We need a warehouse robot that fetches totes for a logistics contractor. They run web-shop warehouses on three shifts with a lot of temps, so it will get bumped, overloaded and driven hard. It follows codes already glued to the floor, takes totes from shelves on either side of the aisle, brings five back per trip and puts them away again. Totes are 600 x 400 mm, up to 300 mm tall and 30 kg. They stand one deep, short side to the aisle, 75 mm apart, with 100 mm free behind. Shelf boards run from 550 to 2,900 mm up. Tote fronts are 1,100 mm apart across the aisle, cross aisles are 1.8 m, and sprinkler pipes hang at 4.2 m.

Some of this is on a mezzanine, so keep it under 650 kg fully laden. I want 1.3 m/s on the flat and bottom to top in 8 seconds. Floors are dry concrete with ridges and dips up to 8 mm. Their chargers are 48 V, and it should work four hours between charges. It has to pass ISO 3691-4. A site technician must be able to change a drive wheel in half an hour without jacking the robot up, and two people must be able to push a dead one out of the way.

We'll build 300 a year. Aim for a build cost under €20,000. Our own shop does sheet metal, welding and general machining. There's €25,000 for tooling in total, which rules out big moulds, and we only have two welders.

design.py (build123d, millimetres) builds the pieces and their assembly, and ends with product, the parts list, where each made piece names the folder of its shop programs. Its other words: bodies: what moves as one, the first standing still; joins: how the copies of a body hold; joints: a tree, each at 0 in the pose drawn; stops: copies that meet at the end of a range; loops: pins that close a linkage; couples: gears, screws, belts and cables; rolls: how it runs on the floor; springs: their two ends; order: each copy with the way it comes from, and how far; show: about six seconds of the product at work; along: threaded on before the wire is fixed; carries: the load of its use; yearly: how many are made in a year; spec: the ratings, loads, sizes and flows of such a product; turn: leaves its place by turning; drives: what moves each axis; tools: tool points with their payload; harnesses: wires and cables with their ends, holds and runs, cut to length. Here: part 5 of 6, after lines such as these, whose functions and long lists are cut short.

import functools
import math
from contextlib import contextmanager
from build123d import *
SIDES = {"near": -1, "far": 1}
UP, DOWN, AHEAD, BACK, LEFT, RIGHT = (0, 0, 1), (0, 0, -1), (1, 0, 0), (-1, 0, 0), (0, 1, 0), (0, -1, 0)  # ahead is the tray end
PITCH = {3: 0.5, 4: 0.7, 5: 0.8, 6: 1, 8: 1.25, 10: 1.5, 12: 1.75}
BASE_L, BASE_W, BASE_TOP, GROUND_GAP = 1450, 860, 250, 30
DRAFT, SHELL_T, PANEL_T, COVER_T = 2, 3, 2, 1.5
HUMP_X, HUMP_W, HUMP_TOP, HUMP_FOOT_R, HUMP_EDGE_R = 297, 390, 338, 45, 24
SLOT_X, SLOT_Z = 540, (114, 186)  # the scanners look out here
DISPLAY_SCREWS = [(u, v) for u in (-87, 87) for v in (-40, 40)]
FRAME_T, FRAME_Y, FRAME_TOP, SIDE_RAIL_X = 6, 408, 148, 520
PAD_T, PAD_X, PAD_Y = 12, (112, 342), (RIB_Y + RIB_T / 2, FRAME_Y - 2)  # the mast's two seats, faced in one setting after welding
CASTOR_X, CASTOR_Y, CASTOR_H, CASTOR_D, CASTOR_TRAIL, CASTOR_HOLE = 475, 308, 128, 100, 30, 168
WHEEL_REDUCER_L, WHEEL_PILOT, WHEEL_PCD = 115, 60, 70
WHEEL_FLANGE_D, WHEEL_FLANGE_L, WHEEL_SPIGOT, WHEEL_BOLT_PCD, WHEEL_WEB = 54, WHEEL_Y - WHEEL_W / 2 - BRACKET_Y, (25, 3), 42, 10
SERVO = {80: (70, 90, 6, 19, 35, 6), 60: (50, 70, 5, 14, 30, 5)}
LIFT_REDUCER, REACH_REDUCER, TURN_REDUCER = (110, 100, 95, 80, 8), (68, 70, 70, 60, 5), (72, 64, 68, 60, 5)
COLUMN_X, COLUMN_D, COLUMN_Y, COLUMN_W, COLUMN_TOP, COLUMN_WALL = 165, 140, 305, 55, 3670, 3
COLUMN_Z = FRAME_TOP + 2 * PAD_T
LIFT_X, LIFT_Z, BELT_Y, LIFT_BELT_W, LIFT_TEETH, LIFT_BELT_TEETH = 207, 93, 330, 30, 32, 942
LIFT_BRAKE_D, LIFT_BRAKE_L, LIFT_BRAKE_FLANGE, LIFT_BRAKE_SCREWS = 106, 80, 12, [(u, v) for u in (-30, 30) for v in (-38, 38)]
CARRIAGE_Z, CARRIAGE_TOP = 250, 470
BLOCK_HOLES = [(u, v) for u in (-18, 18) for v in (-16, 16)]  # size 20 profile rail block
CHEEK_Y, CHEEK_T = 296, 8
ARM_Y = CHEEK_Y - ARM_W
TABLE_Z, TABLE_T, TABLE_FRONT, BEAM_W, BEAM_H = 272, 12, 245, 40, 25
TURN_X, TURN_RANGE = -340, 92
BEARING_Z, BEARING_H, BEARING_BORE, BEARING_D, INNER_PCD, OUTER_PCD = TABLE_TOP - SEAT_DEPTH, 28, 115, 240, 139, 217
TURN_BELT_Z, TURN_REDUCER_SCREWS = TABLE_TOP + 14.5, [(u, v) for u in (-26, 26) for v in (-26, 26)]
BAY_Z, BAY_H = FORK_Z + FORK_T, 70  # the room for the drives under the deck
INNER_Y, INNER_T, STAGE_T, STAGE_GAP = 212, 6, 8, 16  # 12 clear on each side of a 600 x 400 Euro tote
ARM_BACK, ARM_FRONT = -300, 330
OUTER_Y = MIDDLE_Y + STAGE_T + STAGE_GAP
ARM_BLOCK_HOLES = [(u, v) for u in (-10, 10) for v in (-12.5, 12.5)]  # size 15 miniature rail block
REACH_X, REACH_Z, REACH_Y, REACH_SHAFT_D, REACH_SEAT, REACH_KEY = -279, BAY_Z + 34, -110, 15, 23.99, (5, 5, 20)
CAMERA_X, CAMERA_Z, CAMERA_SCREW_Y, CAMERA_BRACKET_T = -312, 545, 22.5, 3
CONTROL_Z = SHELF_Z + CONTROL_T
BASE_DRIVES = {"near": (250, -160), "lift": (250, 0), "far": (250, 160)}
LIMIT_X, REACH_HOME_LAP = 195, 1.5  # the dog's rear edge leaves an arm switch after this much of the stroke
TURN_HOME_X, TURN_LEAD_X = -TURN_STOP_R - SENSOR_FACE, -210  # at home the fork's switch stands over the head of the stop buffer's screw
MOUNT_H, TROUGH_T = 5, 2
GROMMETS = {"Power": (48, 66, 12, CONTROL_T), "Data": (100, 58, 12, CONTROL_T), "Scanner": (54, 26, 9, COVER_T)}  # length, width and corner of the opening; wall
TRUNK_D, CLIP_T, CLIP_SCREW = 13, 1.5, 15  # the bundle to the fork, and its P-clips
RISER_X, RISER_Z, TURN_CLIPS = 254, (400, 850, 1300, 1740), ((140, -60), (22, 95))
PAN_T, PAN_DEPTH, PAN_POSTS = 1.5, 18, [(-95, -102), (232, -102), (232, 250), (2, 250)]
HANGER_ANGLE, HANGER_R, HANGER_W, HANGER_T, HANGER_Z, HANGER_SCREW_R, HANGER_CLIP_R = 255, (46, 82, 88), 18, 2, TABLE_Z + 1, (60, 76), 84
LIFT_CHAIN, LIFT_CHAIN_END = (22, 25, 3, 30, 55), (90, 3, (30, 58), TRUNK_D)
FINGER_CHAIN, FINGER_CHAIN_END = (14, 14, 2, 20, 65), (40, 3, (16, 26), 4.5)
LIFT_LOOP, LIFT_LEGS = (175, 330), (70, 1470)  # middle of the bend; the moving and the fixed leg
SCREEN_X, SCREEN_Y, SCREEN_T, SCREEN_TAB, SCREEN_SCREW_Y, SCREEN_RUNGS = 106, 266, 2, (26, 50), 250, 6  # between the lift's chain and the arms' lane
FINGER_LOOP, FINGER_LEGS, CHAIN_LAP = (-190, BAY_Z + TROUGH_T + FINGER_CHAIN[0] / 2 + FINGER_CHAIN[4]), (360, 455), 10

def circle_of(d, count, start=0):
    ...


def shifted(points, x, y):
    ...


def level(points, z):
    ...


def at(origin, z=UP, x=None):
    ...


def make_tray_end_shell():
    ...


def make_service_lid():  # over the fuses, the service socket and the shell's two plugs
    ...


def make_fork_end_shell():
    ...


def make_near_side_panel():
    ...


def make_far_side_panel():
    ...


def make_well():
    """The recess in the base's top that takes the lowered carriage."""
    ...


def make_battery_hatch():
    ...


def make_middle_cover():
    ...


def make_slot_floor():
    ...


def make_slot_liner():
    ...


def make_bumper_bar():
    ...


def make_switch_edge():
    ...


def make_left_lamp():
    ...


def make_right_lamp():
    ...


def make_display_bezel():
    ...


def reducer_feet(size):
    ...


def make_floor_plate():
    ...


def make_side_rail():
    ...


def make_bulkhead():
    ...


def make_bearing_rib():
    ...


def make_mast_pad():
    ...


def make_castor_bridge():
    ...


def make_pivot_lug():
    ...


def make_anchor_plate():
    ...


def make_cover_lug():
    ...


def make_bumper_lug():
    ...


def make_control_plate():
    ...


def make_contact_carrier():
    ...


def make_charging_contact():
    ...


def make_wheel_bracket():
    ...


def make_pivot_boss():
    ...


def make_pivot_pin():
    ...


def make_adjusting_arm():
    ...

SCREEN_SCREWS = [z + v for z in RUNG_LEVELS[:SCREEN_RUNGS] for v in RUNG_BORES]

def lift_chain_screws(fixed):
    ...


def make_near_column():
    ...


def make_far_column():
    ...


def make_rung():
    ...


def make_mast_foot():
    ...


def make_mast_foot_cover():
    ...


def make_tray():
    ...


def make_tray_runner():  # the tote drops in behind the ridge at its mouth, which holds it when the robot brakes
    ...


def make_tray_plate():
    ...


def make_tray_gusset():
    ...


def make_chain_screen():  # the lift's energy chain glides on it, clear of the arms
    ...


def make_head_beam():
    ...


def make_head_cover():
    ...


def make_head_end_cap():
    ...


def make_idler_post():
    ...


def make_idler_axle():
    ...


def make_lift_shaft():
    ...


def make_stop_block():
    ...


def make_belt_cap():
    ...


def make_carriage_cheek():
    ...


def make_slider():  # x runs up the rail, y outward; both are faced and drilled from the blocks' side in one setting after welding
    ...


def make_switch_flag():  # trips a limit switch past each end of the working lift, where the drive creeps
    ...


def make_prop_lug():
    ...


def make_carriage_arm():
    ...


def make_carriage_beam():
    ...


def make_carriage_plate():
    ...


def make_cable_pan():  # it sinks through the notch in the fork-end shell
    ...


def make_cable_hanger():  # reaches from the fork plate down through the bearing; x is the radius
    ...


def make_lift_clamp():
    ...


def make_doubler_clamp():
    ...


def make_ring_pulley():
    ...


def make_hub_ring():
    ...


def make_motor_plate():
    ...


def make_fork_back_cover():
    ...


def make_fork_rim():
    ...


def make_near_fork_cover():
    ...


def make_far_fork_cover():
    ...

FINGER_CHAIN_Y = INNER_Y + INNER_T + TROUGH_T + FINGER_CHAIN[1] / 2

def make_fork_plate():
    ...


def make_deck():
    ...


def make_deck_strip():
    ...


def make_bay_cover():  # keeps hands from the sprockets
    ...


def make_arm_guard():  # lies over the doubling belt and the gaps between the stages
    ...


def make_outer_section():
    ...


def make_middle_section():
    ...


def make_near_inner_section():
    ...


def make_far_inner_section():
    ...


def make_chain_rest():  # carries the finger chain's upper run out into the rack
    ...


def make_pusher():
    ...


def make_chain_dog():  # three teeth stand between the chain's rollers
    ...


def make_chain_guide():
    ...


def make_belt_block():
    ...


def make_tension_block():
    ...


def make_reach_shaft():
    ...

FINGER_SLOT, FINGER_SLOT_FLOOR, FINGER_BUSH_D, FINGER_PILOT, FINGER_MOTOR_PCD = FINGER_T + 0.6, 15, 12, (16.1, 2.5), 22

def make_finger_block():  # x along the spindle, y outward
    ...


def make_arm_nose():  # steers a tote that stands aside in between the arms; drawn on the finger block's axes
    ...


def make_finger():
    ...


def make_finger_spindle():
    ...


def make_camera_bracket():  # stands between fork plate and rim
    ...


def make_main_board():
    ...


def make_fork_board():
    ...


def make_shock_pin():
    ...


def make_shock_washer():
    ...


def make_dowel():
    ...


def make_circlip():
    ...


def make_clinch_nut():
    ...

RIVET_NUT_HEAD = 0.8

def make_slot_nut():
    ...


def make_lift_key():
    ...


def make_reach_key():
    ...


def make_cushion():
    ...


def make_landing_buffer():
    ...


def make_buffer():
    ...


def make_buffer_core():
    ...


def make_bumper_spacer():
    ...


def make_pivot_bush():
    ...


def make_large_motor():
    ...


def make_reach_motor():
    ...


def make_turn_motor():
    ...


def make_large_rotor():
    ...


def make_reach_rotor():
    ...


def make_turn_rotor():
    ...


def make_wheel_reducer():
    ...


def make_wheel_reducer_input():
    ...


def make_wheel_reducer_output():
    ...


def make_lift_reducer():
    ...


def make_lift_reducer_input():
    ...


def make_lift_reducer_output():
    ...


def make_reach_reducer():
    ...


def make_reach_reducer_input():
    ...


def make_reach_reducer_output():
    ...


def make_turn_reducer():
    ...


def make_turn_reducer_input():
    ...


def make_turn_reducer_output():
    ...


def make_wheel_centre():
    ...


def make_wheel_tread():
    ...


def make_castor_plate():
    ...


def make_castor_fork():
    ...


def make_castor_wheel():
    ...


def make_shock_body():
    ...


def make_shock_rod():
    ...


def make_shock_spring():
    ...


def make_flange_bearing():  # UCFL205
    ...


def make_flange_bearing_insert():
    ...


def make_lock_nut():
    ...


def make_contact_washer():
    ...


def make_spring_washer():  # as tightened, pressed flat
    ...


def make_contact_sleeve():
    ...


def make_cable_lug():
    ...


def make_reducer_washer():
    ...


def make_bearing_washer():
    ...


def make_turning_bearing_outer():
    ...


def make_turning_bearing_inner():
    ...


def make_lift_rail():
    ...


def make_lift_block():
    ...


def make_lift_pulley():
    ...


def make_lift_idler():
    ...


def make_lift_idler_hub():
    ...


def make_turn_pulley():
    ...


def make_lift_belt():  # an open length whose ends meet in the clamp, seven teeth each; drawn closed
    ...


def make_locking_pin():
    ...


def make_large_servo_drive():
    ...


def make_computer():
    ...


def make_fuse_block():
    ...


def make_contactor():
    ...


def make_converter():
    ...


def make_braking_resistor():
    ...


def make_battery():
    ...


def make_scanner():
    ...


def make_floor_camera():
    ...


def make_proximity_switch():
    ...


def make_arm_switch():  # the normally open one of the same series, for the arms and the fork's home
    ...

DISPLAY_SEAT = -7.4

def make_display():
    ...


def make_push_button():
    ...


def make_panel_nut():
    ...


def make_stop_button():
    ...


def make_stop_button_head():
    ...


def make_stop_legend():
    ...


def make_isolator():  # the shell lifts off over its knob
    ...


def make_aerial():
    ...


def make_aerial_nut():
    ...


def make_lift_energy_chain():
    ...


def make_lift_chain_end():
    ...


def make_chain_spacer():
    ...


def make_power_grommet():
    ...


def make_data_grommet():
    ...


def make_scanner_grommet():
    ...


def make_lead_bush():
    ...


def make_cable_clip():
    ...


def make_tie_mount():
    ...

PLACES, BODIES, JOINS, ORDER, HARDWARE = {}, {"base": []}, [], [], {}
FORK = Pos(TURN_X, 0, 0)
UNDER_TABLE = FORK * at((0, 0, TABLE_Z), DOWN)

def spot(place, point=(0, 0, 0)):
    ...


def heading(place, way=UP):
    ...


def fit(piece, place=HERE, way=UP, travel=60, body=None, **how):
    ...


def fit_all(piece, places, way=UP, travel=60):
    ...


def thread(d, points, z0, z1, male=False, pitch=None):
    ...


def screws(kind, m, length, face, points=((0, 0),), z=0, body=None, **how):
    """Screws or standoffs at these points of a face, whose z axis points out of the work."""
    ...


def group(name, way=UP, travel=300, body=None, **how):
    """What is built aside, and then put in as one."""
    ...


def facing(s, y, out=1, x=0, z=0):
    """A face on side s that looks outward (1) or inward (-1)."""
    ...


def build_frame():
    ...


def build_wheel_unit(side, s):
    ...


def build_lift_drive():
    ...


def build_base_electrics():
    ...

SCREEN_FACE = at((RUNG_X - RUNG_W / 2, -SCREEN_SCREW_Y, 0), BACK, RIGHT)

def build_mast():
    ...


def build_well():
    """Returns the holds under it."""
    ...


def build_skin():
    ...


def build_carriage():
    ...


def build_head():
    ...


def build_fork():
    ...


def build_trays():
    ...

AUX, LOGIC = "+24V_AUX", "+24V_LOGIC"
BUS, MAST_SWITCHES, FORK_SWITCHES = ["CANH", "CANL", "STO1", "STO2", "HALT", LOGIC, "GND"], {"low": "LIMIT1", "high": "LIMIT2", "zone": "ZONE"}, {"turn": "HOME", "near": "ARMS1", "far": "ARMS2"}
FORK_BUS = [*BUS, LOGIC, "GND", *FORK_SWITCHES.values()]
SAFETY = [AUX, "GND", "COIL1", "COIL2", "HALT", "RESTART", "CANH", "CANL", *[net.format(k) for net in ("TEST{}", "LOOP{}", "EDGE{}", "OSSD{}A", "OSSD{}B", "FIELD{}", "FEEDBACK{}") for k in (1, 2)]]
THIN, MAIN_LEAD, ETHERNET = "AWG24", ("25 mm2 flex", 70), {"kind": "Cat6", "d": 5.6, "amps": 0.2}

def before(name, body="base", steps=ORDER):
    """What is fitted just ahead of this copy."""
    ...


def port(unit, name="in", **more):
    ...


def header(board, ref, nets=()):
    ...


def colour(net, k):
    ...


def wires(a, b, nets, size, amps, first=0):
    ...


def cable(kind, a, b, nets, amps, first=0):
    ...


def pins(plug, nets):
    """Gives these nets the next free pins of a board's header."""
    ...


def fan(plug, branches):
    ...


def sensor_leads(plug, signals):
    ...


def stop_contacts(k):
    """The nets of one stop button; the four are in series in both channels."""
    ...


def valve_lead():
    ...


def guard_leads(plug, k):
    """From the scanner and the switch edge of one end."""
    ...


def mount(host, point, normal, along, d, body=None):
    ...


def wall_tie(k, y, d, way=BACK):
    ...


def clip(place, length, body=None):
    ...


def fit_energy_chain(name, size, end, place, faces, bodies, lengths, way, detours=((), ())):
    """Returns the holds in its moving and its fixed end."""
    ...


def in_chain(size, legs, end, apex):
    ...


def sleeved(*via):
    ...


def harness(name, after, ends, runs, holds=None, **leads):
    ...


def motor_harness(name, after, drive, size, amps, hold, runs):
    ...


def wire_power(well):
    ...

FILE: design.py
def wire_controls(well):
    done, pc, plate, bridge = "Main board-1", "Computer-1", "Control plate-1", CASTOR_H + FRAME_T
    liner = SLOT_X - 5
    drives = {name: port(f"Large servo drive-{k}", "bus") for k, name in enumerate(BASE_DRIVES, 1)}
    ways = [["board", 80, "near"], ["near", 195, (334, -160, 212), (334, -60, 212), "lift"], ["lift", 205, (330, 0, 228), (330, 100, 228), "far"]]
    harness("Drive bus", done, {"board": header("Main board", "J4", BUS), **drives}, [{"via": way, "cover": "twisted"} for way in ways], wires=[wire for way in ways for wire in wires(way[0], way[-1], BUS, THIN, 0.1)])
    nets = ["+24V", "CANH", "GND", "CANL"]
    harness("Computer", done, {"board": header("Main board", "J2", nets), "pc": port(pc, "supply")}, [{"via": ["board", 120, (520, -150, 246), (556, -130, 230), "pc"], "cover": "twisted"}], wires=wires("board", "pc", nets, "AWG20", 2.5))
    harness("Safety controller", done, {"board": header("Main board", "J8", SAFETY), "unit": port("Safety controller-1")}, [["board", 65, "unit"]], wires=wires("board", "unit", SAFETY, THIN, 0.3))
    nets = [*MAST_SWITCHES.values(), *FORK_SWITCHES.values()]
    harness("Safety switches", done, {"board": header("Main board", "J11", nets), "unit": port("Safety controller-1", "switches")}, [["board", 65, "unit"]], wires=wires("board", "unit", nets, THIN, 0.02))
    harness("Tray end scanner", done, {"pc": port(pc, "tray end"), "scanner": port("Scanner-1")}, [["pc", 225, (470, -32, 182), (500, 0, 142), "scanner"]], cables=[{**ETHERNET, "from": "pc", "to": "scanner"}])
    with before(plate):
        on_reducer = mount("Lift reducer-1", (LIFT_X, -LIFT_REDUCER[1] / 2, 134), RIGHT, BACK, 6)
    harness("Floor camera", done, {"pc": port(pc, "floor"), "camera": port("Floor camera-1")}, [["pc", 195, (440, -50, 188), "tie"], ["tie", 140, "reducer"], ["reducer", 170, (145, -62, 120), "camera"]],
            {"tie": wall_tie(3, -70, 6), "reducer": on_reducer}, cables=[{**ETHERNET, "from": "pc", "to": "camera"}])
    plug = header("Main board", "J9")
    harness("Tray end", done, {"board": plug, "field": port("Scanner-1", "safety"), "edge": port("Switch edge-1"), "stop": port("Stop button-2", pitch=3)},
            [["board", 180, (488, -322, 200), (512, -322, 165), "corner"], ["corner", 150, "middle"], ["middle", 310, (518, -50, 125), (540, -72, 81), "edge"], ["middle", 165, (515, -50, 155), (535, -12, 137), "field"],
             ["middle", 150, "end"], ["end", 150, "far"], ["far", 145, (505, 275, 150), "bridge"], ["bridge", 160, "rail"], sleeved("rail", 205, (350, 392, 200), "stop")],
            {**{name: mount("Slot liner-1", (liner, y, 165), BACK, LEFT, d) for name, y, d in (("corner", -245, 7), ("middle", -100, 7), ("end", 50, 4), ("far", 200, 4))},
             "bridge": mount("Castor bridge-4", (CASTOR_X - 15, CASTOR_Y, bridge), UP, (-0.8, 0.6, 0), 4), "rail": mount("Side rail-2", (375, FRAME_Y, 130), RIGHT, (-0.6, 0, 0.8), 4)},
            wires=fan(plug, {"stop": stop_contacts(2)}), cables=guard_leads(plug, 1))
    plug = header("Main board", "J7")
    ends = {"pc": port(pc, "fork end"), "battery": port("Battery-1", "bus"), "scanner": port("Scanner-2"), "field": port("Scanner-2", "safety"), "stop": port("Stop button-4", pitch=3),
            "near lamp": port("Left lamp-2"), "far lamp": port("Right lamp-2"), "edge": port("Switch edge-2"), "drive": port("Large servo drive-1", "brake", pitch=6), "valve": port("Shock body-1")}
    harness("Fork end", done, {"board": plug, **ends},
            [sleeved("board", 140, (325, -248, 204), "plate"), sleeved("plate", 170, (180, -232, 190), "middle"), ["pc", 200, (440, -66, 188), "front"], ["front", 260, (228, -150, 158), "middle"], ["middle", 188, (20, -186, 170), "battery"],
             sleeved("middle", 130, "motor"), sleeved("motor", 185, "side"), sleeved("side", 180, "rear"), ["rear", 450, (-385, -235, 160), (-420, -80, 145), (-500, -12, 137), "scanner"], sleeved("rear", 110, "near"),
             ["rear", 475, (-375, -235, 165), (-405, -60, 150), (-495, 12, 137), "field"], ["drive", 105, "middle"], ["rear", 180, (-380, -315, 168), (-368, -362, 200), "valve"],
             ["near", 175, (-480, -325, 160), (-440, -365, 190), "stop"], ["near", 195, (-500, -320, 155), (-508, -385, 195), "near lamp"], sleeved("near", 185, (-505, -265, 155), "corner"), sleeved("corner", 240, "end"),
             ["end", 305, (-518, 110, 125), (-540, 90, 81), "edge"], ["end", 250, "far"], ["far", 160, (-505, 375, 195), "far lamp"]],
            {"plate": mount(plate, (255, -248, CONTROL_Z), UP, BACK, 9), "front": wall_tie(3, -100, 6), "middle": wall_tie(2, -200, 12), "motor": well["near motor"], "side": well["side"], "rear": wall_tie(1, -285, 12),
             "near": mount("Castor bridge-1", (35 - CASTOR_X, 8 - CASTOR_Y, bridge), UP, BACK, 7), **{name: mount("Slot liner-2", (-liner, y, 165), AHEAD, LEFT, 4) for name, y in (("corner", -170), ("end", 60), ("far", 300))}},
            wires=fan(plug, {"stop": stop_contacts(4), "near lamp": [AUX, "LAMPS1"], "far lamp": [AUX, "LAMPS2"]}),
            cables=[{**ETHERNET, "from": "pc", "to": "scanner"}, *guard_leads(plug, 2), cable("0.14 cable", "board", "battery", BUS[:2], 0.05, pins(plug, BUS[:2])), valve_lead()])
    harness("Far shock valve", done, {"drive": port("Large servo drive-3", "brake", pitch=6), "valve": port("Shock body-2")},
            [["drive", 225, (150, 125, 222), (135, 190, 215), (150, 208, 170), "middle"], ["middle", 130, "motor"], ["motor", 185, "side"], ["side", 180, "rear"], ["rear", 185, (-380, 315, 165), (-368, 362, 200), "valve"]],
            {"middle": wall_tie(2, 208, 4), "motor": well["far wheel"], "side": well["far side"], "rear": wall_tie(1, 285, 4)}, cables=[valve_lead()])


def wire_shell(shell):
    """Tied into the shell on the bench; its two plugs are reached through the service hatch."""
    hump, shoulder, late = HUMP_TOP - SHELL_T, BASE_TOP - SHELL_T, {"after": "@tray end shell"}
    ties = {"hatch": ((480, -110, hump), AHEAD, 7), "nose": ((620, -130, hump), AHEAD, 7), "near": ((590, -335, shoulder), (-0.6, -0.8, 0), 5), "side": ((450, -365, shoulder), BACK, 4),
            "hump": ((640, 130, hump), LEFT, 5), "far": ((575, 305, shoulder), (-0.8, 0.6, 0), 5)}
    holds = {name: mount(shell, point, DOWN, along, d) for name, (point, along, d) in ties.items()}
    plug, done = header("Main board", "J10"), holds["far"]["tie"]
    nets = {**{f"button {k}": [f"BUTTON{k}", "GND"] for k in range(1, 7)}, "button 7": [AUX, "RESTART"]}
    ends = {**{end: port(f"Push button-{end[-1]}", keyed="numbered sleeves") for end in nets}, "near lamp": port("Right lamp-1"), "far lamp": port("Left lamp-1"), "stop": port("Stop button-3", pitch=3)}
    harness("Shell", done, {"board": {**plug, **late}, **ends},
            [sleeved("board", 190, (428, -100, 240), (432, -105, 305), "hatch"), sleeved("hatch", 144, "nose"),
             ["nose", 160, (655, -135, 305), (652, -128, 240), "button 5"], ["nose", 165, (655, -142, 305), (645, -162, 240), "button 4"], ["nose", 180, (652, -148, 305), (638, -198, 238), "button 3"],
             ["nose", 205, (650, -150, 305), (630, -212, 238), "button 2"], ["nose", 240, (648, -152, 305), (626, -210, 242), (620, -268, 228), "button 1"],
             sleeved("nose", 275, (646, -154, 305), (622, -208, 246), (618, -285, 241), "near"),
             ["near", 155, (515, -370, 215), "near lamp"], ["near", 155, "side"], ["side", 110, (390, -360, 225), "button 6"], ["side", 135, (390, -352, 200), "button 7"],
             sleeved("nose", 290, (655, -95, 325), "hump"), sleeved("hump", 240, (640, 175, 300), (625, 215, 245), (605, 275, 238), "far"),
             ["far", 170, (535, 362, 232), (505, 388, 210), "far lamp"], ["far", 100, (545, 340, 220), "stop"]],
            holds, wires=fan(plug, {"near lamp": [AUX, "LAMPS1"], "far lamp": [AUX, "LAMPS2"], **nets, "stop": stop_contacts(3)}))
    harness("Display", done, {"pc": port("Computer-1", "display", **late), "display": port("Display-1")}, [["pc", 175, (630, 135, 240), (672, 148, 250), "display"]], cables=[{"kind": "USB cable", "d": 4, "from": "pc", "to": "display", "amps": 0.6}])


def wire_mast():
    plug, levels = header("Main board", "J6"), range(430, 3300, 202)
    holds = {f"at {z}": mount("Near column-1", (LIMIT_X + 14, -COLUMN_Y, z), LEFT, UP, 3.5) for z in levels}
    holds["top"] = mount("Near column-1", (LIMIT_X + 45, -COLUMN_Y, 3385), LEFT, UP, 3.5)
    holds["branch"] = mount("Near column-1", (LIMIT_X + 40, -COLUMN_Y, 269), LEFT, UP, 6)
    holds["past"] = mount("Near column-1", (LIMIT_X + 30, -COLUMN_Y, 360), LEFT, UP, 3.5)
    holds["foot"] = mount("Control plate-1", (364, -298, CONTROL_Z), UP, BACK, 6)
    ends = {"board": plug, "stop": port("Stop button-1", pitch=3), **{end: port(f"Proximity switch-{k}") for k, end in enumerate(MAST_SWITCHES, 1)}}
    harness("Mast", "Landing buffer-2", ends,
            [sleeved("board", 245, (385, -335, 205), (300, -388, 208), "stop"), ["board", 65, "foot"], ["foot", 155, (280, -299, 205), "low"],
             ["foot", 189, (275, -299, 198), (240, -297, 222), "branch"], ["branch", 81, (240, -300, 312), "zone"], ["branch", 93, "past"], ["past", 75, f"at {levels[0]}"],
             *[[f"at {z}", levels.step, f"at {z + levels.step}"] for z in levels[:-1]], [f"at {levels[-1]}", 140, "top"], ["top", 95, (LIMIT_X + 22, 5 - COLUMN_Y, 3416), "high"]], holds,
            wires=fan(plug, {"stop": stop_contacts(1)}), cables=sensor_leads(plug, MAST_SWITCHES))
    holds = {"plate": mount("Control plate-1", (550, -285, CONTROL_Z), UP, RIGHT, 3), "foot": mount("Mast foot-1", (270, -385, COLUMN_Z), UP, BACK, 3)}
    harness("Aerial", "Landing buffer-2", {"pc": port("Computer-1", "aerial"), "aerial": port("Aerial-1")},
            [["pc", 195, (555, -200, 226), "plate"], ["plate", 350, (500, -362, 218), (360, -368, 195), "foot"], ["foot", 145, (185, -392, 182), "aerial"]], holds, cables=[{"kind": "coax", "d": 2.8, "from": "pc", "to": "aerial", "amps": 0.1}])


def fit_trunk_holds():
    holds = {f"riser {k}": clip(at((RISER_X, -COLUMN_Y, z), LEFT, DOWN), 6) for k, z in enumerate(RISER_Z, 1)}
    fit_all("Chain spacer", [at((x, -COLUMN_Y, z), LEFT) for x, z in lift_chain_screws(1)], LEFT, 20)
    faces = [at((LIFT_LOOP[0] + i * LIFT_CHAIN[4], -CHEEK_Y, LIFT_LOOP[1] + leg - CHAIN_LAP), LEFT, UP) for i, leg in zip((-1, 1), LIFT_LEGS)]
    bend = at((LIFT_LOOP[0], TROUGH_T + LIFT_CHAIN[1] / 2 - CHEEK_Y, LIFT_LOOP[1]), RIGHT, UP)
    for name, x, z, way in (("arm", 25, 30, (-0.6, 0, -0.8)), ("beam", -75, 11.5, BACK)):
        holds[name] = mount("Carriage arm-1", (x, -ARM_Y, CARRIAGE_Z + z), LEFT, way, TRUNK_D, "carriage")
    holds["table"] = clip(FORK * at((*TURN_CLIPS[0], TABLE_Z), DOWN, RIGHT), 10, "carriage")
    holds["moving"], holds["fixed"] = fit_energy_chain("Lift", LIFT_CHAIN, LIFT_CHAIN_END, bend, faces, ("carriage", "base"), (10, 16), LEFT)
    fit("Chain screen", path=[[-2, 0, 0], [0, 60, 0], [0, 0, 250], [-1100, 0, 0]])
    screws("Button screw", 6, 10, SCREEN_FACE, [(0, z) for z in SCREEN_SCREWS], SCREEN_T)
    return holds


def wire_trunk(holds):
    """Up the near column, down the energy chain, along the carriage, round the spiral under the turning bearing, and up through its bore."""
    hanger = FORK * Rot(0, 0, HANGER_ANGLE)
    with group("cable hanger", path=[[0, 0, 1], heading(hanger, (-55, 0, 0)), [0, 0, 80]]):
        fit("Cable hanger", hanger)
        inner_end = clip(hanger * at((HANGER_CLIP_R, 0, HANGER_Z), DOWN, RIGHT), 6)
    screws("Button screw", 3, 8, hanger, [(r, 0) for r in HANGER_SCREW_R], BAY_Z + HANGER_T)
    on_fork = {"hanger": inner_end, "fork": clip(FORK * Pos(*TURN_CLIPS[1], BAY_Z), 10),
               "bay": mount("Fork plate-1", (-425, 165, BAY_Z), UP, BACK, 6), "back": mount("Fork plate-1", (-595, 112, BAY_Z), UP, BACK, 6)}
    late, supply = {"after": on_fork["back"]["tie"]}, ["+48V", "+48V", "GND", "GND"]
    with before("@fork cover", "fork", next(step["steps"] for step in ORDER if step.get("group") == "fork")):
        on_fork["stay"] = mount("Camera bracket-1", (TURN_X + CAMERA_X - CAMERA_BRACKET_T, 20, 430), BACK, UP, 6)
    holds.update({name: {**hold, **late} for name, hold in on_fork.items()}, root={"at": [305, -276, 214], "along": list(BACK)})
    ends = {"fuses": port("Fuse block-1", "fork", pitch=4), "board": header("Main board", "J5", FORK_BUS), "pc": port("Computer-1", "fork"),
            "supply": {**header("Fork board", "J1", supply), "out": list(BACK), **late}, "bus": {**header("Fork board", "J2", FORK_BUS), **late}, "camera": port("Fork camera-1", **late)}
    spiral = [(125, 35), (70, 120), (-15, 160), (-105, 120), (-130, 30), (-90, -45)]
    runs = [["fuses", 340, (356, -40, 226), (360, -220, 232), "root"], ["board", 83, "root"], ["pc", 345, (400, -105, 226), (370, -220, 232), "root"], ["root", 225, (262, -288, 240), (254, -295, 320), "riser 1"],
            *[[f"riser {k}", high - low, f"riser {k + 1}"] for k, (low, high) in enumerate(zip(RISER_Z, RISER_Z[1:]), 1)],
            ["riser 4", 290, (285, -292, 1820), (300, -288, 1885), (265, -284, 1925), "fixed"], in_chain(LIFT_CHAIN, LIFT_LEGS, LIFT_CHAIN_END, (LIFT_LOOP[0], holds["fixed"]["at"][1], LIFT_LOOP[1] - LIFT_CHAIN[4])),
            sleeved("moving", 330, (112, -281, 502), (82, -279, 518), (44, -273, 470), (42, -257, 340), "arm"), sleeved("arm", 110, "beam"), sleeved("beam", 270, (-125, -245, 262), (-165, -200, 263), (-190, -125, 264), "table"),
            sleeved("table", 660, *level(shifted(spiral, TURN_X, 0), TABLE_Z - PAN_DEPTH + TRUNK_D / 2 + 1), "hanger"),
            ["hanger", 345, (-316, -72, 266), (-310, -25, 285), (-340, 0, 315), (-368, 30, 343), (-366, 72, 345), "fork"], ["fork", 100, "supply"], ["fork", 85, "bus"],
            ["fork", 235, (-282, 125, 358), (-320, 165, 350), "bay"], ["bay", 190, (-530, 150, 334), "back"], ["back", 195, (-636, 105, 334), (-661, 55, 362), "stay"], ["stay", 215, (-662, 70, 482), (-652, 128, 515), "camera"]]
    harness("Trunk", "Lift energy chain-1", ends, runs, holds,
            cables=[cable("0.75 robot cable", "fuses", "supply", supply, 5), cable("0.14 screened robot cable", "board", "bus", FORK_BUS, 0.25), {**ETHERNET, "kind": "Cat6 robot cable", "from": "pc", "to": "camera"}])
    fit("Cable pan", FORK * Pos(0, 0, TABLE_Z - PAN_DEPTH - PAN_T), body="carriage", path=[[0, 0, -1.5], [-700, 0, 0]])
    for x, y in PAN_POSTS:
        screws("Button screw", 4, 6, UNDER_TABLE, [(x, -y)], PAN_DEPTH + PAN_T, "carriage", path=[[0, 0, -12], [ARM_FRONT + 60 - x, 0, 0], [0, 0, 100]])


def wire_fork():
    plate, (x, z), r = "Fork plate-1", FINGER_LOOP, FINGER_CHAIN[4]
    motor_harness("turn pulley", "Fork board-1", "Small servo drive-1", "AWG16 silicone", 6, None, [["motor", 90, "phases"], ["encoder", 95, "feedback"]])
    motor_harness("reach shaft", "Fork board-1", "Small servo drive-2", "AWG16 silicone", 6, None, [["motor", 105, (-464, -8, 334), "phases"], ["encoder", 120, "feedback"]])
    supply, ways = ["+48V", "GND"], {"Turn": ["board", 175, (-250, -20, 345), "drive"], "Reach": ["board", 215, (-330, 130, 341), "drive"]}
    for k, (name, way) in enumerate(ways.items(), 1):
        harness(f"{name} drive", "Fork board-1", {"board": header("Fork board", f"J{k + 2}", supply + BUS), "drive": port(f"Small servo drive-{k}", "supply")}, [sleeved(*way)],
                wires=wires("board", "drive", supply, "AWG16", 4.5) + [[net, f"board.{pin}", f"drive.{pin}", f"{THIN} {colour(net, pin)}", 0.1] for pin, net in enumerate(BUS[:-1], 3)])
    nets = [AUX, "GND", *BUS[:2]]
    harness("Nose camera", "Nose camera-1", {"board": header("Fork board", "J8", nets), "camera": port("Nose camera-1")}, [["board", 95, (-50, 108, 354), "camera"]], cables=[cable("0.14 screened cable", "board", "camera", nets, 0.2)])
    plug = header("Fork board", "J5")
    holds = {f"{side} arm": mount(f"Outer section-{k}", (-630, s * OUTER_Y, 447), (0, -s, 0), BACK, 3.5) for k, (side, s) in enumerate(SIDES.items(), 1)}
    holds.update(reducer=mount("Reach reducer-1", (-641, REACH_Y, BAY_Z + REACH_REDUCER[0]), UP, LEFT, 3.5), bracket=mount("Camera bracket-1", (TURN_X + CAMERA_X, 10, 385), AHEAD, LEFT, 3.5),
                 back=mount(plate, (-595, 150, BAY_Z), UP, AHEAD, 6), middle=mount(plate, (-562, 60, BAY_Z), UP, LEFT, 3.5), side=mount(plate, (-480, 195, BAY_Z), UP, AHEAD, 7))
    harness("Home switches", holds["side"]["tie"], {"board": plug, "turn": port("Arm switch-3"), "near": port("Arm switch-1"), "far": port("Arm switch-2")},
            [["far", 33, "far arm"], ["far arm", 225, (-646, 228, 430), (-650, 170, 385), (-642, 150, 336), "back"], ["back", 135, (-545, 158, 340), "side"],
             ["near", 33, "near arm"], ["near arm", 165, (-646, -228, 430), (-643, -170, 405), "reducer"], ["reducer", 123, (-637, -45, 392), "bracket"], ["bracket", 200, (-648, 90, 365), (-640, 142, 338), "back"],
             ["turn", 110, (TURN_X + TURN_LEAD_X, -3, 322), (-560, 4, 341), "middle"], ["middle", 190, (-552, 140, 346), "side"], ["side", 320, (-260, 198, 338), (-212, 186, 340), "board"]], holds, cables=sensor_leads(plug, FORK_SWITCHES))
    ways = {"near": ["board", 185, (-52, 50, 336), "front"], "far": ["board", 145, (-45, 140, 340), (-36, 196, 336), "fixed"]}
    for k, (side, s) in enumerate(SIDES.items(), 1):
        faces = [FORK * facing(s, INNER_Y + INNER_T, 1, x + FINGER_LEGS[0] - CHAIN_LAP, z + r), FORK * Pos(x + FINGER_LEGS[1] - CHAIN_LAP, s * FINGER_CHAIN_Y, BAY_Z)]
        holds = {"front": mount(plate, (-45, -70, BAY_Z), UP, RIGHT, 4.5)} if s < 0 else {}
        runs = [ways[side], *[["front", 175, (-38, -176, 333), (-28, -211, 333), "fixed"]] * (s < 0), in_chain(FINGER_CHAIN, FINGER_LEGS, FINGER_CHAIN_END, spot(FORK, (x - r, s * FINGER_CHAIN_Y, z))), ["moving", 47, "motor"]]
        bend, under_arm = FORK * at((x, s * FINGER_CHAIN_Y, z), RIGHT), [[0, 0, -34], [0, -s * 60, 0], [0, 0, 200]]
        holds["moving"], holds["fixed"] = fit_energy_chain("Finger", FINGER_CHAIN, FINGER_CHAIN_END, bend, faces, ("inner stage", "fork"), (8, 8), AHEAD, (under_arm, ()))
        nets = [f"MOTOR{k}A", f"MOTOR{k}B", "+3V3", "GND", f"COUNT{k}A", f"COUNT{k}B"]
        harness(f"{side.title()} finger", f"Finger energy chain-{k}", {"board": {**header("Fork board", f"J{k + 5}", nets), "keyed": "labels"}, "motor": port(f"Finger motor-{k}", pitch=1.2)}, runs, holds,
                cables=[cable("0.14 robot cable", "board", "motor", nets, 0.3)])


build_frame()
for side_name, sign in SIDES.items():
    build_wheel_unit(side_name, sign)
build_lift_drive()
build_base_electrics()
build_mast()
well_holds = build_well()
build_carriage()
build_head()
trunk_holds = fit_trunk_holds()
build_skin()
build_fork()
build_trays()
with before("Main board-1"):
    wire_power(well_holds)
    wire_controls(well_holds)
with before("Landing buffer-2"):
    wire_mast()
with before("Deck-1", "fork"):
    wire_trunk(trunk_holds)

# ---------------------------------------------------------------- pieces

STEEL, SHEET_STEEL, SHAFT_STEEL = "mild steel S235", "steel DC01", "steel C45"

SHEET_ALLOY, PLATE_ALLOY, PROFILE_ALLOY = "aluminium 5052-H32", "aluminium 6061-T6", "aluminium 6063-T6"
BLUE, WHITE, BLACK, GREY, SILVER, ZINC = "#23236e paint", "#f2f2f0 paint", "black paint", "dark grey paint", "aluminium", "zinc steel"
MADE = [
    (STEEL, GREY, "Floor plate, Side rail, Bulkhead, Bearing rib, Mast pad, Castor bridge, Pivot lug, Anchor plate, Cover lug, Bumper lug"),
    (STEEL, GREY, "Carriage plate, Carriage beam, Carriage arm, Carriage cheek, Slider, Switch flag, Prop lug"),
    (STEEL, ZINC, "Wheel bracket, Pivot boss, Adjusting arm, Mast foot, Belt cap, Motor plate, Chain dog, Bumper bar"),
    (SHAFT_STEEL, "blackened steel", "Pivot pin, Idler axle, Lift shaft, Reach shaft, Finger spindle"),
    (SHEET_STEEL, BLUE, "Near side panel, Far side panel, Middle cover, Slot floor, Mast foot cover, Service lid"),
    (SHEET_STEEL, BLACK, "Well, Battery hatch, Slot liner"),
    ("ABS", BLUE, "Tray end shell, Fork end shell"),
    ("PA12", "#3f7fd8 plastic", "Display bezel"),
    ("PA12", "black plastic", "Arm nose"),
    (PROFILE_ALLOY, WHITE, "Near column, Far column"),
    (PROFILE_ALLOY, SILVER, "Rung"),
    (SHEET_ALLOY, SILVER, "Tray, Tray plate, Tray gusset, Control plate, Deck, Chain screen"),
    (SHEET_ALLOY, WHITE, "Head cover, Head end cap, Fork back cover, Fork rim, Near fork cover, Far fork cover"),
    (SHEET_ALLOY, "#1c1c1f", "Pusher, Camera bracket, Bay cover"),
    (PLATE_ALLOY, SILVER, "Head beam, Idler post, Stop block, Ring pulley, Hub ring, Fork plate, Belt block, Tension block, Lift clamp, Doubler clamp"),
    (PLATE_ALLOY, "#1c1c1f", "Outer section, Middle section, Near inner section, Far inner section, Finger block, Arm guard, Chain rest"),
    ("stainless steel 304", "stainless steel", "Finger"),
    ("copper", "copper", "Charging contact"),
    ("phenolic laminate", "brown plastic", "Contact carrier"),
    ("HDPE", "white plastic", "Deck strip, Chain guide"),
    ("HDPE", "#c4c6c8 plastic", "Tray runner"),
    (SHEET_STEEL, ZINC, "Cable hanger"),
    (SHEET_ALLOY, "#1c1c1f", "Cable pan"),
    ("FR4", "green", "Main board, Fork board"),
]
PIECES = {name: {"folder": name.lower().replace(" ", "_"), "material": material, "finish": finish} for material, finish, names in MADE for name in names.split(", ")}
PIECES.update(HARDWARE)
AXIS = [(0, 0)]


def bought(sold_as, *parts):
    """A unit as sold; each part is (name, material, finish, grams) and then its threads."""
    for name, material, finish, grams, *threads in parts:
        PIECES[name] = {"bought": sold_as, "material": material, "finish": finish, "grams": grams, **({"threads": threads} if threads else {})}


def cross_thread(d, start, end):
    return {"male": False, "d": d, "pitch": PITCH[d], "from": list(start), "to": list(end)}


def neck_threads(size):
    _, pcd, m, *_ = SERVO[size[3]]
    return [cross_thread(m, (size[2], y, z), (size[2] - 15, y, z)) for y, z in circle_of(pcd, 4, 45)]


def bought_reducer(sold_as, name, grams, *threads):
    bought(sold_as, (f"{name} reducer", "aluminium", SILVER, grams[0], *threads), (f"{name} reducer input", "steel", "steel", grams[1]), (f"{name} reducer output", "steel", "steel", grams[2]))


bought("servo motor 48 V 750 W, 80 frame, 3000 rpm, 2.4 N m, absolute encoder, 24 V spring brake of 3.2 N m", ("Large motor", "aluminium", BLACK, 2700), ("Large rotor", "steel", "steel", 800))
# The wheels' brakes are the small ones: falling in at full speed, as when the supply fails, they lift no castor and shift no tote
bought("servo motor 48 V 750 W, 80 frame, 3000 rpm, 2.4 N m, absolute encoder, 24 V spring brake of 1.3 N m", ("Wheel motor", "aluminium", BLACK, 2600), ("Wheel rotor", "steel", "steel", 800))
bought("servo motor 48 V 200 W, 60 frame, 3000 rpm, 0.64 N m, absolute encoder, 24 V spring brake of 0.64 N m", ("Reach motor", "aluminium", BLACK, 1100), ("Reach rotor", "steel", "steel", 300))
bought("servo motor 48 V 200 W, 60 frame, 3000 rpm, 0.64 N m, absolute encoder, 24 V spring brake", ("Turn motor", "aluminium", BLACK, 1100), ("Turn rotor", "steel", "steel", 300))
bought_reducer("planetary reducer 80 frame, 20:1, 120 N m, output flange 54 with 6 x M6", "Wheel", (2100, 250, 900), *thread(6, circle_of(WHEEL_PCD, 4, 45), 0, -14), *thread(6, circle_of(SERVO[80][1], 4, 45), -WHEEL_REDUCER_L, 15 - WHEEL_REDUCER_L))
PIECES["Wheel reducer output"]["threads"] = thread(6, circle_of(WHEEL_BOLT_PCD, 6), WHEEL_FLANGE_L, WHEEL_FLANGE_L - 12)
bought_reducer("right-angle hypoid reducer 25:1, 140 N m, hollow shaft 25", "Lift", (3600, 250, 900), *neck_threads(LIFT_REDUCER))
bought("spring-applied multi-disc brake 70 N m, 24 V 30 W, bore 25 with keyway", ("Lift brake", "steel", BLACK, 3300, *thread(6, LIFT_BRAKE_SCREWS, 0, LIFT_BRAKE_FLANGE)), ("Lift brake hub", "steel", "steel", 900))
bought_reducer("right-angle hypoid reducer 15:1, 40 N m, hollow shaft 15, with a slip clutch set to 9 N m", "Reach", (1000, 120, 250), *neck_threads(REACH_REDUCER), *[cross_thread(5, (x, -34, z), (x, -22, z)) for x, z in reducer_feet(REACH_REDUCER)])
bought_reducer("right-angle hypoid reducer 30:1, 40 N m, keyed shaft 16", "Turn", (1000, 120, 380), *neck_threads(TURN_REDUCER), *thread(5, TURN_REDUCER_SCREWS, -32, -20))
bought("planetary gear motor 28 mm, 24 V, 60 rpm, 0.6 N m, encoder", ("Finger motor", "steel", ZINC, 190, *thread(3, circle_of(FINGER_MOTOR_PCD, 4), 0, -5)), ("Finger motor shaft", "steel", "steel", 10))
bought("drive wheel 200 x 50, polyurethane on cast iron, flange fitting 6 x M6 on 42, 800 kg", ("Wheel centre", "cast iron", GREY, 2600), ("Wheel tread", "rubber", "#b5651d plastic", 520))
bought("AGV swivel castor with a solid polyurethane wheel 100 x 40, plate 100 x 85, 300 kg", ("Castor plate", ZINC, ZINC, 360), ("Castor fork", ZINC, ZINC, 460), ("Castor wheel", "rubber", "grey", 400))
# 1010 N on each drive wheel: the laden robot makes its 1 m/s2 stop at a friction of 0.32. For a pick the valves shut, and it stands rigid on the wheels' full track.
bought("coil-over shock absorber, eyes 150 apart, stroke 18, spring 35 N/mm set to 1000 N, with a normally open lock-out valve 24 V 5 W", ("Shock body", "steel", "blackened steel", 360), ("Shock rod", "steel", "chrome", 170), ("Shock spring", "spring steel", "red paint", 280))
bought("two-bolt flange ball bearing unit, bore 25, bolts 99 apart, one set screw", ("Flange bearing", "cast iron", GREY, 470), ("Flange bearing insert", "bearing steel", "ground steel", 130, cross_thread(6, (0, 16.8, 30.8), (0, 12.5, 30.8))))
bought("flanged ball bearing F6901-2RS, 12 x 24 x 6", ("Reach bearing outer", "bearing steel", "ground steel", 9), ("Reach bearing inner", "bearing steel", "ground steel", 4))
bought("bolted crossed roller bearing 115 x 240 x 28, static 135 kN", ("Turning bearing outer", "bearing steel", "ground steel", 3971), ("Turning bearing inner", "bearing steel", "ground steel", 2829, *thread(8, circle_of(INNER_PCD, 12), BEARING_H, 0)))
bought("profile rail and carriage 20, standard, 3200 long, two carriages, 17.8 kN", ("Lift rail", "bearing steel", "ground steel", 7070), ("Lift block", "bearing steel", "ground steel", 300, *thread(5, BLOCK_HOLES, 30, 23)))
bought("profile rail and carriage miniature 15, standard, 630 long, two carriages, 4.61 kN", ("Arm rail", "bearing steel", "ground steel", 660), ("Arm block", "bearing steel", "ground steel", 59, *thread(3, ARM_BLOCK_HOLES, STAGE_GAP, 11.5)))
bought("timing pulley HTD 8M, 32 teeth, 30 mm belt, bore 25, keyway on a groove's centre line, matched pair", ("Lift pulley", "steel", "blackened steel", 1300, *[cross_thread(6, (0, j * 22.5, -25), (0, j * 12.5, -25)) for j in (-1, 1)]))
bought("idler pulley HTD 8M, 32 teeth, 30 mm belt, two ball bearings, bore 15", ("Lift idler", "steel", "blackened steel", 1100), ("Lift idler hub", "bearing steel", "ground steel", 150))
bought("timing pulley HTD 8M, 22 teeth, 20 mm belt, bore 16, keyway", ("Turn pulley", "aluminium", SILVER, 160, cross_thread(5, (-18, 0, 18.5), (-8, 0, 18.5))))
bought("idler pulley HTD 3M, 24 teeth, 9 mm belt, ball bearings, bore 5", ("Doubler idler", "aluminium", SILVER, 16))
bought("timing belt HTD 8M, 30 wide, steel cords, cut 7536 long", ("Lift belt", "rubber", "black rubber", 1500))
bought("timing belt HTD 8M, 20 wide, endless, 1000 long, 125 teeth", ("Turn belt", "rubber", "black rubber", 115))
bought("timing belt HTD 3M, 9 wide, steel cords, cut 1254 long", ("Doubler belt", "rubber", "black rubber", 30))
bought("roller chain 06B-1, simplex, 136 pitches", ("Chain", "steel", "blackened steel", 530))
bought("sprocket 06B-1, 16 teeth, bore 15, keyway 5 on a gap's centre line, matched pair", ("Drive sprocket", "steel", "blackened steel", 180, *[cross_thread(5, (0, j * 17, -16), (0, j * 7.5, -16)) for j in (-1, 1)]))
bought("idler sprocket 06B-1, 16 teeth, on a ball bearing with a long inner ring, bore 8", ("Idler sprocket", "steel", "blackened steel", 70), ("Idler sprocket hub", "bearing steel", "ground steel", 22))
bought("shoulder screw ISO 7379 16 x 40, M12", ("Shock pin", "steel", "blackened steel", 112, *thread(12, AXIS, 0, -18, True)))
bought("hardened washer DIN 6340, 13 x 35 x 5", ("Shock washer", "steel", "blackened steel", 33))
bought("shoulder screw 5 x 25, M4", ("Doubler pin", "steel", "blackened steel", 6, *thread(4, AXIS, 0, -8, True)))
bought("hardened washer DIN 6340, 10.5 x 28 x 4", ("Foot washer", "steel", "blackened steel", 16))
bought("blind rivet nut M4, flat head, grip 2 to 4", ("Rivet nut", "aluminium", SILVER, 0.5, *thread(4, AXIS, RIVET_NUT_HEAD, -9)))
bought("external circlip DIN 471, 20 x 1.2", ("Circlip", "spring steel", "blackened steel", 1.5))
bought("T-slot nut for profile, slot 8, M6, steel", ("Slot nut", "steel", ZINC, 13, *thread(6, AXIS, 1.2, -6.4)))
bought("parallel key DIN 6885 A 8 x 7 x 40", ("Lift key", "steel", "steel", 17))
bought("parallel key DIN 6885 A 5 x 5 x 20", ("Reach key", "steel", "steel", 4))
bought("rubber buffer 20 x 20, one stud M6", ("Cushion", "rubber", "black rubber", 14, *thread(6, AXIS, 0, -10, True)))
bought("rubber buffer 40 x 35, 60 Shore A, 200 N/mm, one stud M8", ("Landing buffer", "rubber", "black rubber", 75, *thread(8, AXIS, 0, -PAD_T, True)))
bought("stop collar 6 x 18 x 16, rubber bonded to a steel core", ("Buffer core", "steel", ZINC, 10), ("Buffer", "rubber", "black rubber", 3))
bought("spacer sleeve 5.3 x 12 x 25", ("Bumper spacer", "steel", "blackened steel", 18))
bought("flanged composite bush 20 x 23 x 21.5", ("Pivot bush", "bronze", "bronze", 20))
bought("wrapped bush 10 x 12 x 5", ("Finger bush", "bronze", "bronze", 1.4))
bought("hardened detent pin 10 x 50 with knob", ("Locking pin", "stainless steel", "stainless steel", 60))
bought("hardened detent pin 10 x 20 with knob", ("Prop pin", "stainless steel", "stainless steel", 45))
bought("LiFePO4 battery 48 V 40 Ah in a steel case, with BMS, thermistors, 70 A fuse, and a charge port with its own 40 A fuse that is dead off the charger", ("Battery", "steel", BLACK, 24000))
bought("servo drive 48 V 25 A, separate logic supply 24 V 3 W, CANopen Safety with safe speed and position, safe torque off, quick-stop input, two brake outputs and chopper", ("Large servo drive", "aluminium", BLACK, 550))
bought("servo drive 48 V 12 A, separate logic supply 24 V 2.5 W, CANopen Safety with safe speed and position, safe torque off, quick-stop input, brake output", ("Small servo drive", "aluminium", BLACK, 400))
bought("fanless computer 24 V 55 W, four Ethernet ports with power, Wi-Fi, CAN", ("Computer", "aluminium", SILVER, 1300))
bought("fuse block 58 V 100 A with negative bus: a bus with 3 x 25 A and 10 A, and a feed-through bus with 7.5 A and 20 A", ("Fuse block", "pa6", "black plastic", 340))
bought("DC contactor 48 V 100 A with precharge, coil 24 V 4 W", ("Contactor", "pa6", "black plastic", 220))
bought("DC-DC converter 48 V to 24 V 240 W", ("Converter", "aluminium", SILVER, 700))
bought("braking resistor 5 ohm 200 W, aluminium case", ("Braking resistor", "aluminium", SILVER, 250))
bought("safety laser scanner 24 V 4 W, type 3, PL d, protective field 3 m, two OSSD outputs, field inputs, Ethernet", ("Scanner", "pc", "black plastic", 550))
bought("safety controller 24 V 4 W, PL e: stop buttons, two OSSD pairs, two 8k2 edges, six position switches, instant and delayed outputs, CANopen Safety", ("Safety controller", "pc", "yellow plastic", 240))
bought("SB50 socket in a flanged holder, with 4 mm2 leads", ("Service socket", "pc", "grey", 70))
bought("code and range camera with lamp, 24 V 4 W, CANopen", ("Nose camera", "aluminium", BLACK, 160))
bought("floor code camera with ring lamp 5 W, power over Ethernet", ("Floor camera", "aluminium", BLACK, 220))
bought("depth camera 4 W, power over Ethernet", ("Fork camera", "aluminium", GREY, 90, *thread(3, [(-CAMERA_SCREW_Y, 0), (CAMERA_SCREW_Y, 0)], 0, 6)))
for switch_name, contact in (("Proximity switch", "closed"), ("Arm switch", "open")):
    bought(f"flat all-metal inductive safety switch 24 V, pulse-tested PNP output, normally {contact}, range 4, with lead", (switch_name, "pa6", "black plastic", 8))
bought("touch display 6.5 inch, USB, 3 W", ("Display", "abs", "#20283a plastic", 260, *thread(3, DISPLAY_SCREWS, DISPLAY_SEAT, DISPLAY_SEAT - 6)))
bought("stainless push button M22, momentary, 24 V 1 A, with socket", ("Push button", "stainless steel", "stainless steel", 30, *thread(22, AXIS, 0, -16, True, 1)))
bought("panel nut M22 x 1", ("Panel nut", "brass", "nickel", 4, *thread(22, AXIS, 0, -3, False, 1)))
bought("compact emergency stop button 22 mm, 40 mm head, twist release, 2 NC", ("Stop button", "aluminium", SILVER, 40, *thread(22, AXIS, 0, -18, True, 1)), ("Stop button head", "pa6", "red plastic", 14))
bought("self-adhesive yellow backing plate for a stop button, 90 x 70", ("Stop legend", "pvc", "#f0a030 plastic", 8))
bought("battery isolator switch 48 V 100 A, base mounted", ("Isolator", "pa6", "black plastic", 160))
bought("Wi-Fi rod aerial 240 mm, bulkhead stud M6", ("Aerial", "abs", "white plastic", 35, *thread(6, AXIS, 0, -12, True)))
bought("safety switch edge 26 x 42, 8k2, clip-on foot for flat bar 30 x 5, M5 socket", ("Switch edge", "rubber", "black rubber", 600))
bought("flexible LED lamp strip 24 V 2 W, self-adhesive, socket at its left end", ("Left lamp", "silicone", "white plastic", 25))
bought("flexible LED lamp strip 24 V 2 W, self-adhesive, socket at its right end", ("Right lamp", "silicone", "white plastic", 25))
bought("energy chain 22 x 25, R55, 1713 long, with end brackets", ("Lift energy chain", "pa6", "black plastic", 440), ("Lift chain end", "pa6", "black plastic", 18))
bought("energy chain 14 x 14, R65, 1019 long, with end brackets", ("Finger energy chain", "pa6", "black plastic", 90), ("Finger chain end", "pa6", "black plastic", 4))
bought("tinned copper busbar spacer 6.4 x 14 x 12", ("Contact sleeve", "copper", "nickel", 13))
bought("tinned copper tube lug 10 mm2, M6", ("Cable lug", "copper", "nickel", 4))
bought("conical spring washer DIN 6796, 6.4 x 14 x 1.5, 2 high when free", ("Spring washer", "spring steel", "blackened steel", 1.4))
bought("spacer sleeve 3.3 x 6 x 4", ("Sensor spacer", "aluminium", SILVER, 0.2))
bought("spacer sleeve 6.4 x 12 x 3", ("Target spacer", "steel", ZINC, 2))
bought("spacer sleeve 3.3 x 8 x 9", ("Chain spacer", "aluminium", SILVER, 1))
bought("cable P-clip 13 mm, nylon, hole 3.4", ("Cable clip", "pa6", "black plastic", 2))
for way, (along, across, _, sheet) in GROMMETS.items():
    bought(f"rubber grommet strip for plate {sheet:g}, cut for an opening {along} x {across}", (f"{way} grommet", "rubber", "black rubber", 3))
bought("nylon cable bush 9 x 11 x 6 with a collar", ("Lead bush", "pa6", "black plastic", 0.3))
bought("push-on edge clip for a cable tie, plate 6", ("Edge clip", "pa6", "black plastic", 2))
bought("self-adhesive cable tie mount 20 x 20", ("Tie mount", "pa6", "black plastic", 1))
PIECES.update({"Dowel": {"bought": "ISO2338 8x20"}, "Clinch nut": {"bought": "CLINCH M4"}, "Lock nut": {"bought": "ISO7040 M8"}, "Aerial nut": {"bought": "ISO4035 M6"}})
PIECES.update({f"{name} washer": {"bought": f"ISO7089 M{m}"} for name, m in (("Contact", 6), ("Reducer", 8), ("Bearing", 12))})
for springy in ("Lift belt", "Turn belt", "Doubler belt"):
    PIECES[springy]["flexible"] = True


def copies(piece, shape):
    return [place * shape for place in PLACES[piece]]


if __name__ == "__main__":
    assembly = Compound(children=[
        *copies("Floor plate", make_floor_plate()),  # Floor plate
        *copies("Bulkhead", make_bulkhead()),  # Bulkhead
        *copies("Bearing rib", make_bearing_rib()),  # Bearing rib
        *copies("Pivot lug", make_pivot_lug()),  # Pivot lug
        *copies("Anchor plate", make_anchor_plate()),  # Anchor plate
        *copies("Castor bridge", make_castor_bridge()),  # Castor bridge
        *copies("Side rail", make_side_rail()),  # Side rail
        *copies("Mast pad", make_mast_pad()),  # Mast pad
        *copies("Cover lug", make_cover_lug()),  # Cover lug
        *copies("Bumper lug", make_bumper_lug()),  # Bumper lug
        *copies("Wheel bracket", make_wheel_bracket()),  # Wheel bracket
        *copies("Pivot boss", make_pivot_boss()),  # Pivot boss
        *copies("Pivot pin", make_pivot_pin()),  # Pivot pin
        *copies("Adjusting arm", make_adjusting_arm()),  # Adjusting arm
        *copies("Lift shaft", make_lift_shaft()),  # Lift shaft
        *copies("Contact carrier", make_contact_carrier()),  # Contact carrier
        *copies("Charging contact", make_charging_contact()),  # Charging contact
        *copies("Slot floor", make_slot_floor()),  # Slot floor
        *copies("Slot liner", make_slot_liner()),  # Slot liner
        *copies("Control plate", make_control_plate()),  # Control plate
        *copies("Main board", make_main_board()),  # Main board
        *copies("Near column", make_near_column()),  # Near column
        *copies("Rung", make_rung()),  # Rung
        *copies("Far column", make_far_column()),  # Far column
        *copies("Mast foot", make_mast_foot()),  # Mast foot
        *copies("Mast foot cover", make_mast_foot_cover()),  # Mast foot cover
        *copies("Well", make_well()),  # Well
        *copies("Battery hatch", make_battery_hatch()),  # Battery hatch
        *copies("Middle cover", make_middle_cover()),  # Middle cover
        *copies("Carriage plate", make_carriage_plate()),  # Carriage plate
        *copies("Carriage beam", make_carriage_beam()),  # Carriage beam
        *copies("Carriage arm", make_carriage_arm()),  # Carriage arm
        *copies("Carriage cheek", make_carriage_cheek()),  # Carriage cheek
        *copies("Slider", make_slider()),  # Slider
        *copies("Switch flag", make_switch_flag()),  # Switch flag
        *copies("Ring pulley", make_ring_pulley()),  # Ring pulley
        *copies("Stop block", make_stop_block()),  # Stop block
        *copies("Head beam", make_head_beam()),  # Head beam
        *copies("Idler post", make_idler_post()),  # Idler post
        *copies("Idler axle", make_idler_axle()),  # Idler axle
        *copies("Lift clamp", make_lift_clamp()),  # Lift clamp
        *copies("Belt cap", make_belt_cap()),  # Belt cap
        *copies("Head cover", make_head_cover()),  # Head cover
        *copies("Head end cap", make_head_end_cap()),  # Head end cap
        *copies("Near side panel", make_near_side_panel()),  # Near side panel
        *copies("Far side panel", make_far_side_panel()),  # Far side panel
        *copies("Tray end shell", make_tray_end_shell()),  # Tray end shell
        *copies("Display bezel", make_display_bezel()),  # Display bezel
        *copies("Bumper bar", make_bumper_bar()),  # Bumper bar
        *copies("Fork end shell", make_fork_end_shell()),  # Fork end shell
        *copies("Hub ring", make_hub_ring()),  # Hub ring
        *copies("Fork plate", make_fork_plate()),  # Fork plate
        *copies("Motor plate", make_motor_plate()),  # Motor plate
        *copies("Reach shaft", make_reach_shaft()),  # Reach shaft
        *copies("Outer section", make_outer_section()),  # Outer section
        *copies("Chain guide", make_chain_guide()),  # Chain guide
        *copies("Middle section", make_middle_section()),  # Middle section
        *copies("Chain dog", make_chain_dog()),  # Chain dog
        *copies("Belt block", make_belt_block()),  # Belt block
        *copies("Doubler clamp", make_doubler_clamp()),  # Doubler clamp
        *copies("Tension block", make_tension_block()),  # Tension block
        *copies("Near inner section", make_near_inner_section()),  # Near inner section
        *copies("Finger block", make_finger_block()),  # Finger block
        *copies("Finger", make_finger()),  # Finger
        *copies("Finger spindle", make_finger_spindle()),  # Finger spindle
        *copies("Far inner section", make_far_inner_section()),  # Far inner section
        *copies("Pusher", make_pusher()),  # Pusher
        *copies("Fork board", make_fork_board()),  # Fork board
        *copies("Camera bracket", make_camera_bracket()),  # Camera bracket
        *copies("Fork back cover", make_fork_back_cover()),  # Fork back cover
        *copies("Near fork cover", make_near_fork_cover()),  # Near fork cover
        *copies("Far fork cover", make_far_fork_cover()),  # Far fork cover
        *copies("Fork rim", make_fork_rim()),  # Fork rim
        *copies("Arm guard", make_arm_guard()),  # Arm guard
        *copies("Deck", make_deck()),  # Deck
        *copies("Deck strip", make_deck_strip()),  # Deck strip
        *copies("Bay cover", make_bay_cover()),  # Bay cover
        *copies("Tray", make_tray()),  # Tray
        *copies("Tray runner", make_tray_runner()),  # Tray runner
        *copies("Tray plate", make_tray_plate()),  # Tray plate
        *copies("Tray gusset", make_tray_gusset()),  # Tray gusset
        *copies("Prop lug", make_prop_lug()),  # Prop lug
        *copies("Chain screen", make_chain_screen()),  # Chain screen
        *copies("Cable pan", make_cable_pan()),  # Cable pan
        *copies("Cable hanger", make_cable_hanger()),  # Cable hanger
        *copies("Service lid", make_service_lid()),  # Service lid
        *copies("Chain rest", make_chain_rest()),  # Chain rest
        *copies("Arm nose", make_arm_nose()),  # Arm nose
        *copies("Castor plate", make_castor_plate()),  # Castor plate
        *copies("Castor fork", make_castor_fork()),  # Castor fork
        *copies("Castor wheel", make_castor_wheel()),  # Castor wheel
        *copies("Lock nut", make_lock_nut()),  # Lock nut
        *copies("Pivot bush", make_pivot_bush()),  # Pivot bush
        *copies("Wheel reducer", make_wheel_reducer()),  # Wheel reducer
        *copies("Wheel reducer input", make_wheel_reducer_input()),  # Wheel reducer input
        *copies("Wheel reducer output", make_wheel_reducer_output()),  # Wheel reducer output
        *copies("Large motor", make_large_motor()),  # Large motor
        *copies("Large rotor", make_large_rotor()),  # Large rotor
        *copies("Wheel centre", make_wheel_centre()),  # Wheel centre
        *copies("Wheel tread", make_wheel_tread()),  # Wheel tread
        *copies("Circlip", make_circlip()),  # Circlip
        *copies("Shock washer", make_shock_washer()),  # Shock washer
        *copies("Shock body", make_shock_body()),  # Shock body
        *copies("Shock rod", make_shock_rod()),  # Shock rod
        *copies("Shock spring", make_shock_spring()),  # Shock spring
        *copies("Shock pin", make_shock_pin()),  # Shock pin
        *copies("Lift reducer", make_lift_reducer()),  # Lift reducer
        *copies("Lift reducer input", make_lift_reducer_input()),  # Lift reducer input
        *copies("Lift reducer output", make_lift_reducer_output()),  # Lift reducer output
        *copies("Reducer washer", make_reducer_washer()),  # Reducer washer
        *copies("Lift key", make_lift_key()),  # Lift key
        *copies("Flange bearing", make_flange_bearing()),  # Flange bearing
        *copies("Flange bearing insert", make_flange_bearing_insert()),  # Flange bearing insert
        *copies("Bearing washer", make_bearing_washer()),  # Bearing washer
        *copies("Lift pulley", make_lift_pulley()),  # Lift pulley
        *copies("Floor camera", make_floor_camera()),  # Floor camera
        *copies("Braking resistor", make_braking_resistor()),  # Braking resistor
        *copies("Contact washer", make_contact_washer()),  # Contact washer
        *copies("Contact sleeve", make_contact_sleeve()),  # Contact sleeve
        *copies("Cable lug", make_cable_lug()),  # Cable lug
        *copies("Spring washer", make_spring_washer()),  # Spring washer
        *copies("Battery", make_battery()),  # Battery
        *copies("Clinch nut", make_clinch_nut()),  # Clinch nut
        *copies("Scanner", make_scanner()),  # Scanner
        *copies("Scanner grommet", make_scanner_grommet()),  # Scanner grommet
        *copies("Power grommet", make_power_grommet()),  # Power grommet
        *copies("Data grommet", make_data_grommet()),  # Data grommet
        *copies("Large servo drive", make_large_servo_drive()),  # Large servo drive
        *copies("Computer", make_computer()),  # Computer
        *copies("Fuse block", make_fuse_block()),  # Fuse block
        *copies("Contactor", make_contactor()),  # Contactor
        *copies("Converter", make_converter()),  # Converter
        *copies("Dowel", make_dowel()),  # Dowel
        *copies("Slot nut", make_slot_nut()),  # Slot nut
        *copies("Lift rail", make_lift_rail()),  # Lift rail
        *copies("Proximity switch", make_proximity_switch()),  # Proximity switch
        *copies("Arm switch", make_arm_switch()),  # Arm switch
        *copies("Cushion", make_cushion()),  # Cushion
        *copies("Landing buffer", make_landing_buffer()),  # Landing buffer
        *copies("Tie mount", make_tie_mount()),  # Tie mount
        *copies("Lift block", make_lift_block()),  # Lift block
        *copies("Turning bearing outer", make_turning_bearing_outer()),  # Turning bearing outer
        *copies("Turning bearing inner", make_turning_bearing_inner()),  # Turning bearing inner
        *copies("Buffer core", make_buffer_core()),  # Buffer core
        *copies("Buffer", make_buffer()),  # Buffer
        *copies("Lift idler hub", make_lift_idler_hub()),  # Lift idler hub
        *copies("Lift idler", make_lift_idler()),  # Lift idler
        *copies("Lift belt", make_lift_belt()),  # Lift belt
        *copies("Locking pin", make_locking_pin()),  # Locking pin
        *copies("Cable clip", make_cable_clip()),  # Cable clip
        *copies("Chain spacer", make_chain_spacer()),  # Chain spacer
        *copies("Lift chain end", make_lift_chain_end()),  # Lift chain end
        *copies("Lift energy chain", make_lift_energy_chain()),  # Lift energy chain
        *copies("Stop button", make_stop_button()),  # Stop button
        *copies("Stop button head", make_stop_button_head()),  # Stop button head
        *copies("Panel nut", make_panel_nut()),  # Panel nut
        *copies("Aerial", make_aerial()),  # Aerial
        *copies("Aerial nut", make_aerial_nut()),  # Aerial nut
        *copies("Stop legend", make_stop_legend()),  # Stop legend
        *copies("Right lamp", make_right_lamp()),  # Right lamp
        *copies("Left lamp", make_left_lamp()),  # Left lamp
        *copies("Display", make_display()),  # Display
        *copies("Push button", make_push_button()),  # Push button
        *copies("Isolator", make_isolator()),  # Isolator
        *copies("Bumper spacer", make_bumper_spacer()),  # Bumper spacer
        *copies("Lead bush", make_lead_bush()),  # Lead bush
        *copies("Switch edge", make_switch_edge()),  # Switch edge
        *copies("Turn reducer", make_turn_reducer()),  # Turn reducer
        *copies("Turn reducer input", make_turn_reducer_input()),  # Turn reducer input
        *copies("Turn reducer output", make_turn_reducer_output()),  # Turn reducer output
        *copies("Turn motor", make_turn_motor()),  # Turn motor
        *copies("Turn rotor", make_turn_rotor()),  # Turn rotor
        *copies("Turn pulley", make_turn_pulley()),  # Turn pulley
        *copies("Reach reducer", make_reach_reducer()),  # Reach reducer
        *copies("Reach reducer input", make_reach_reducer_input()),  # Reach reducer input
        *copies("Reach reducer output", make_reach_reducer_output()),  # Reach reducer output
        *copies("Reach motor", make_reach_motor()),  # Reach motor
        *copies("Reach rotor", make_reach_rotor()),  # Reach rotor
        *copies("Reach key", make_reach_key()),  # Reach key
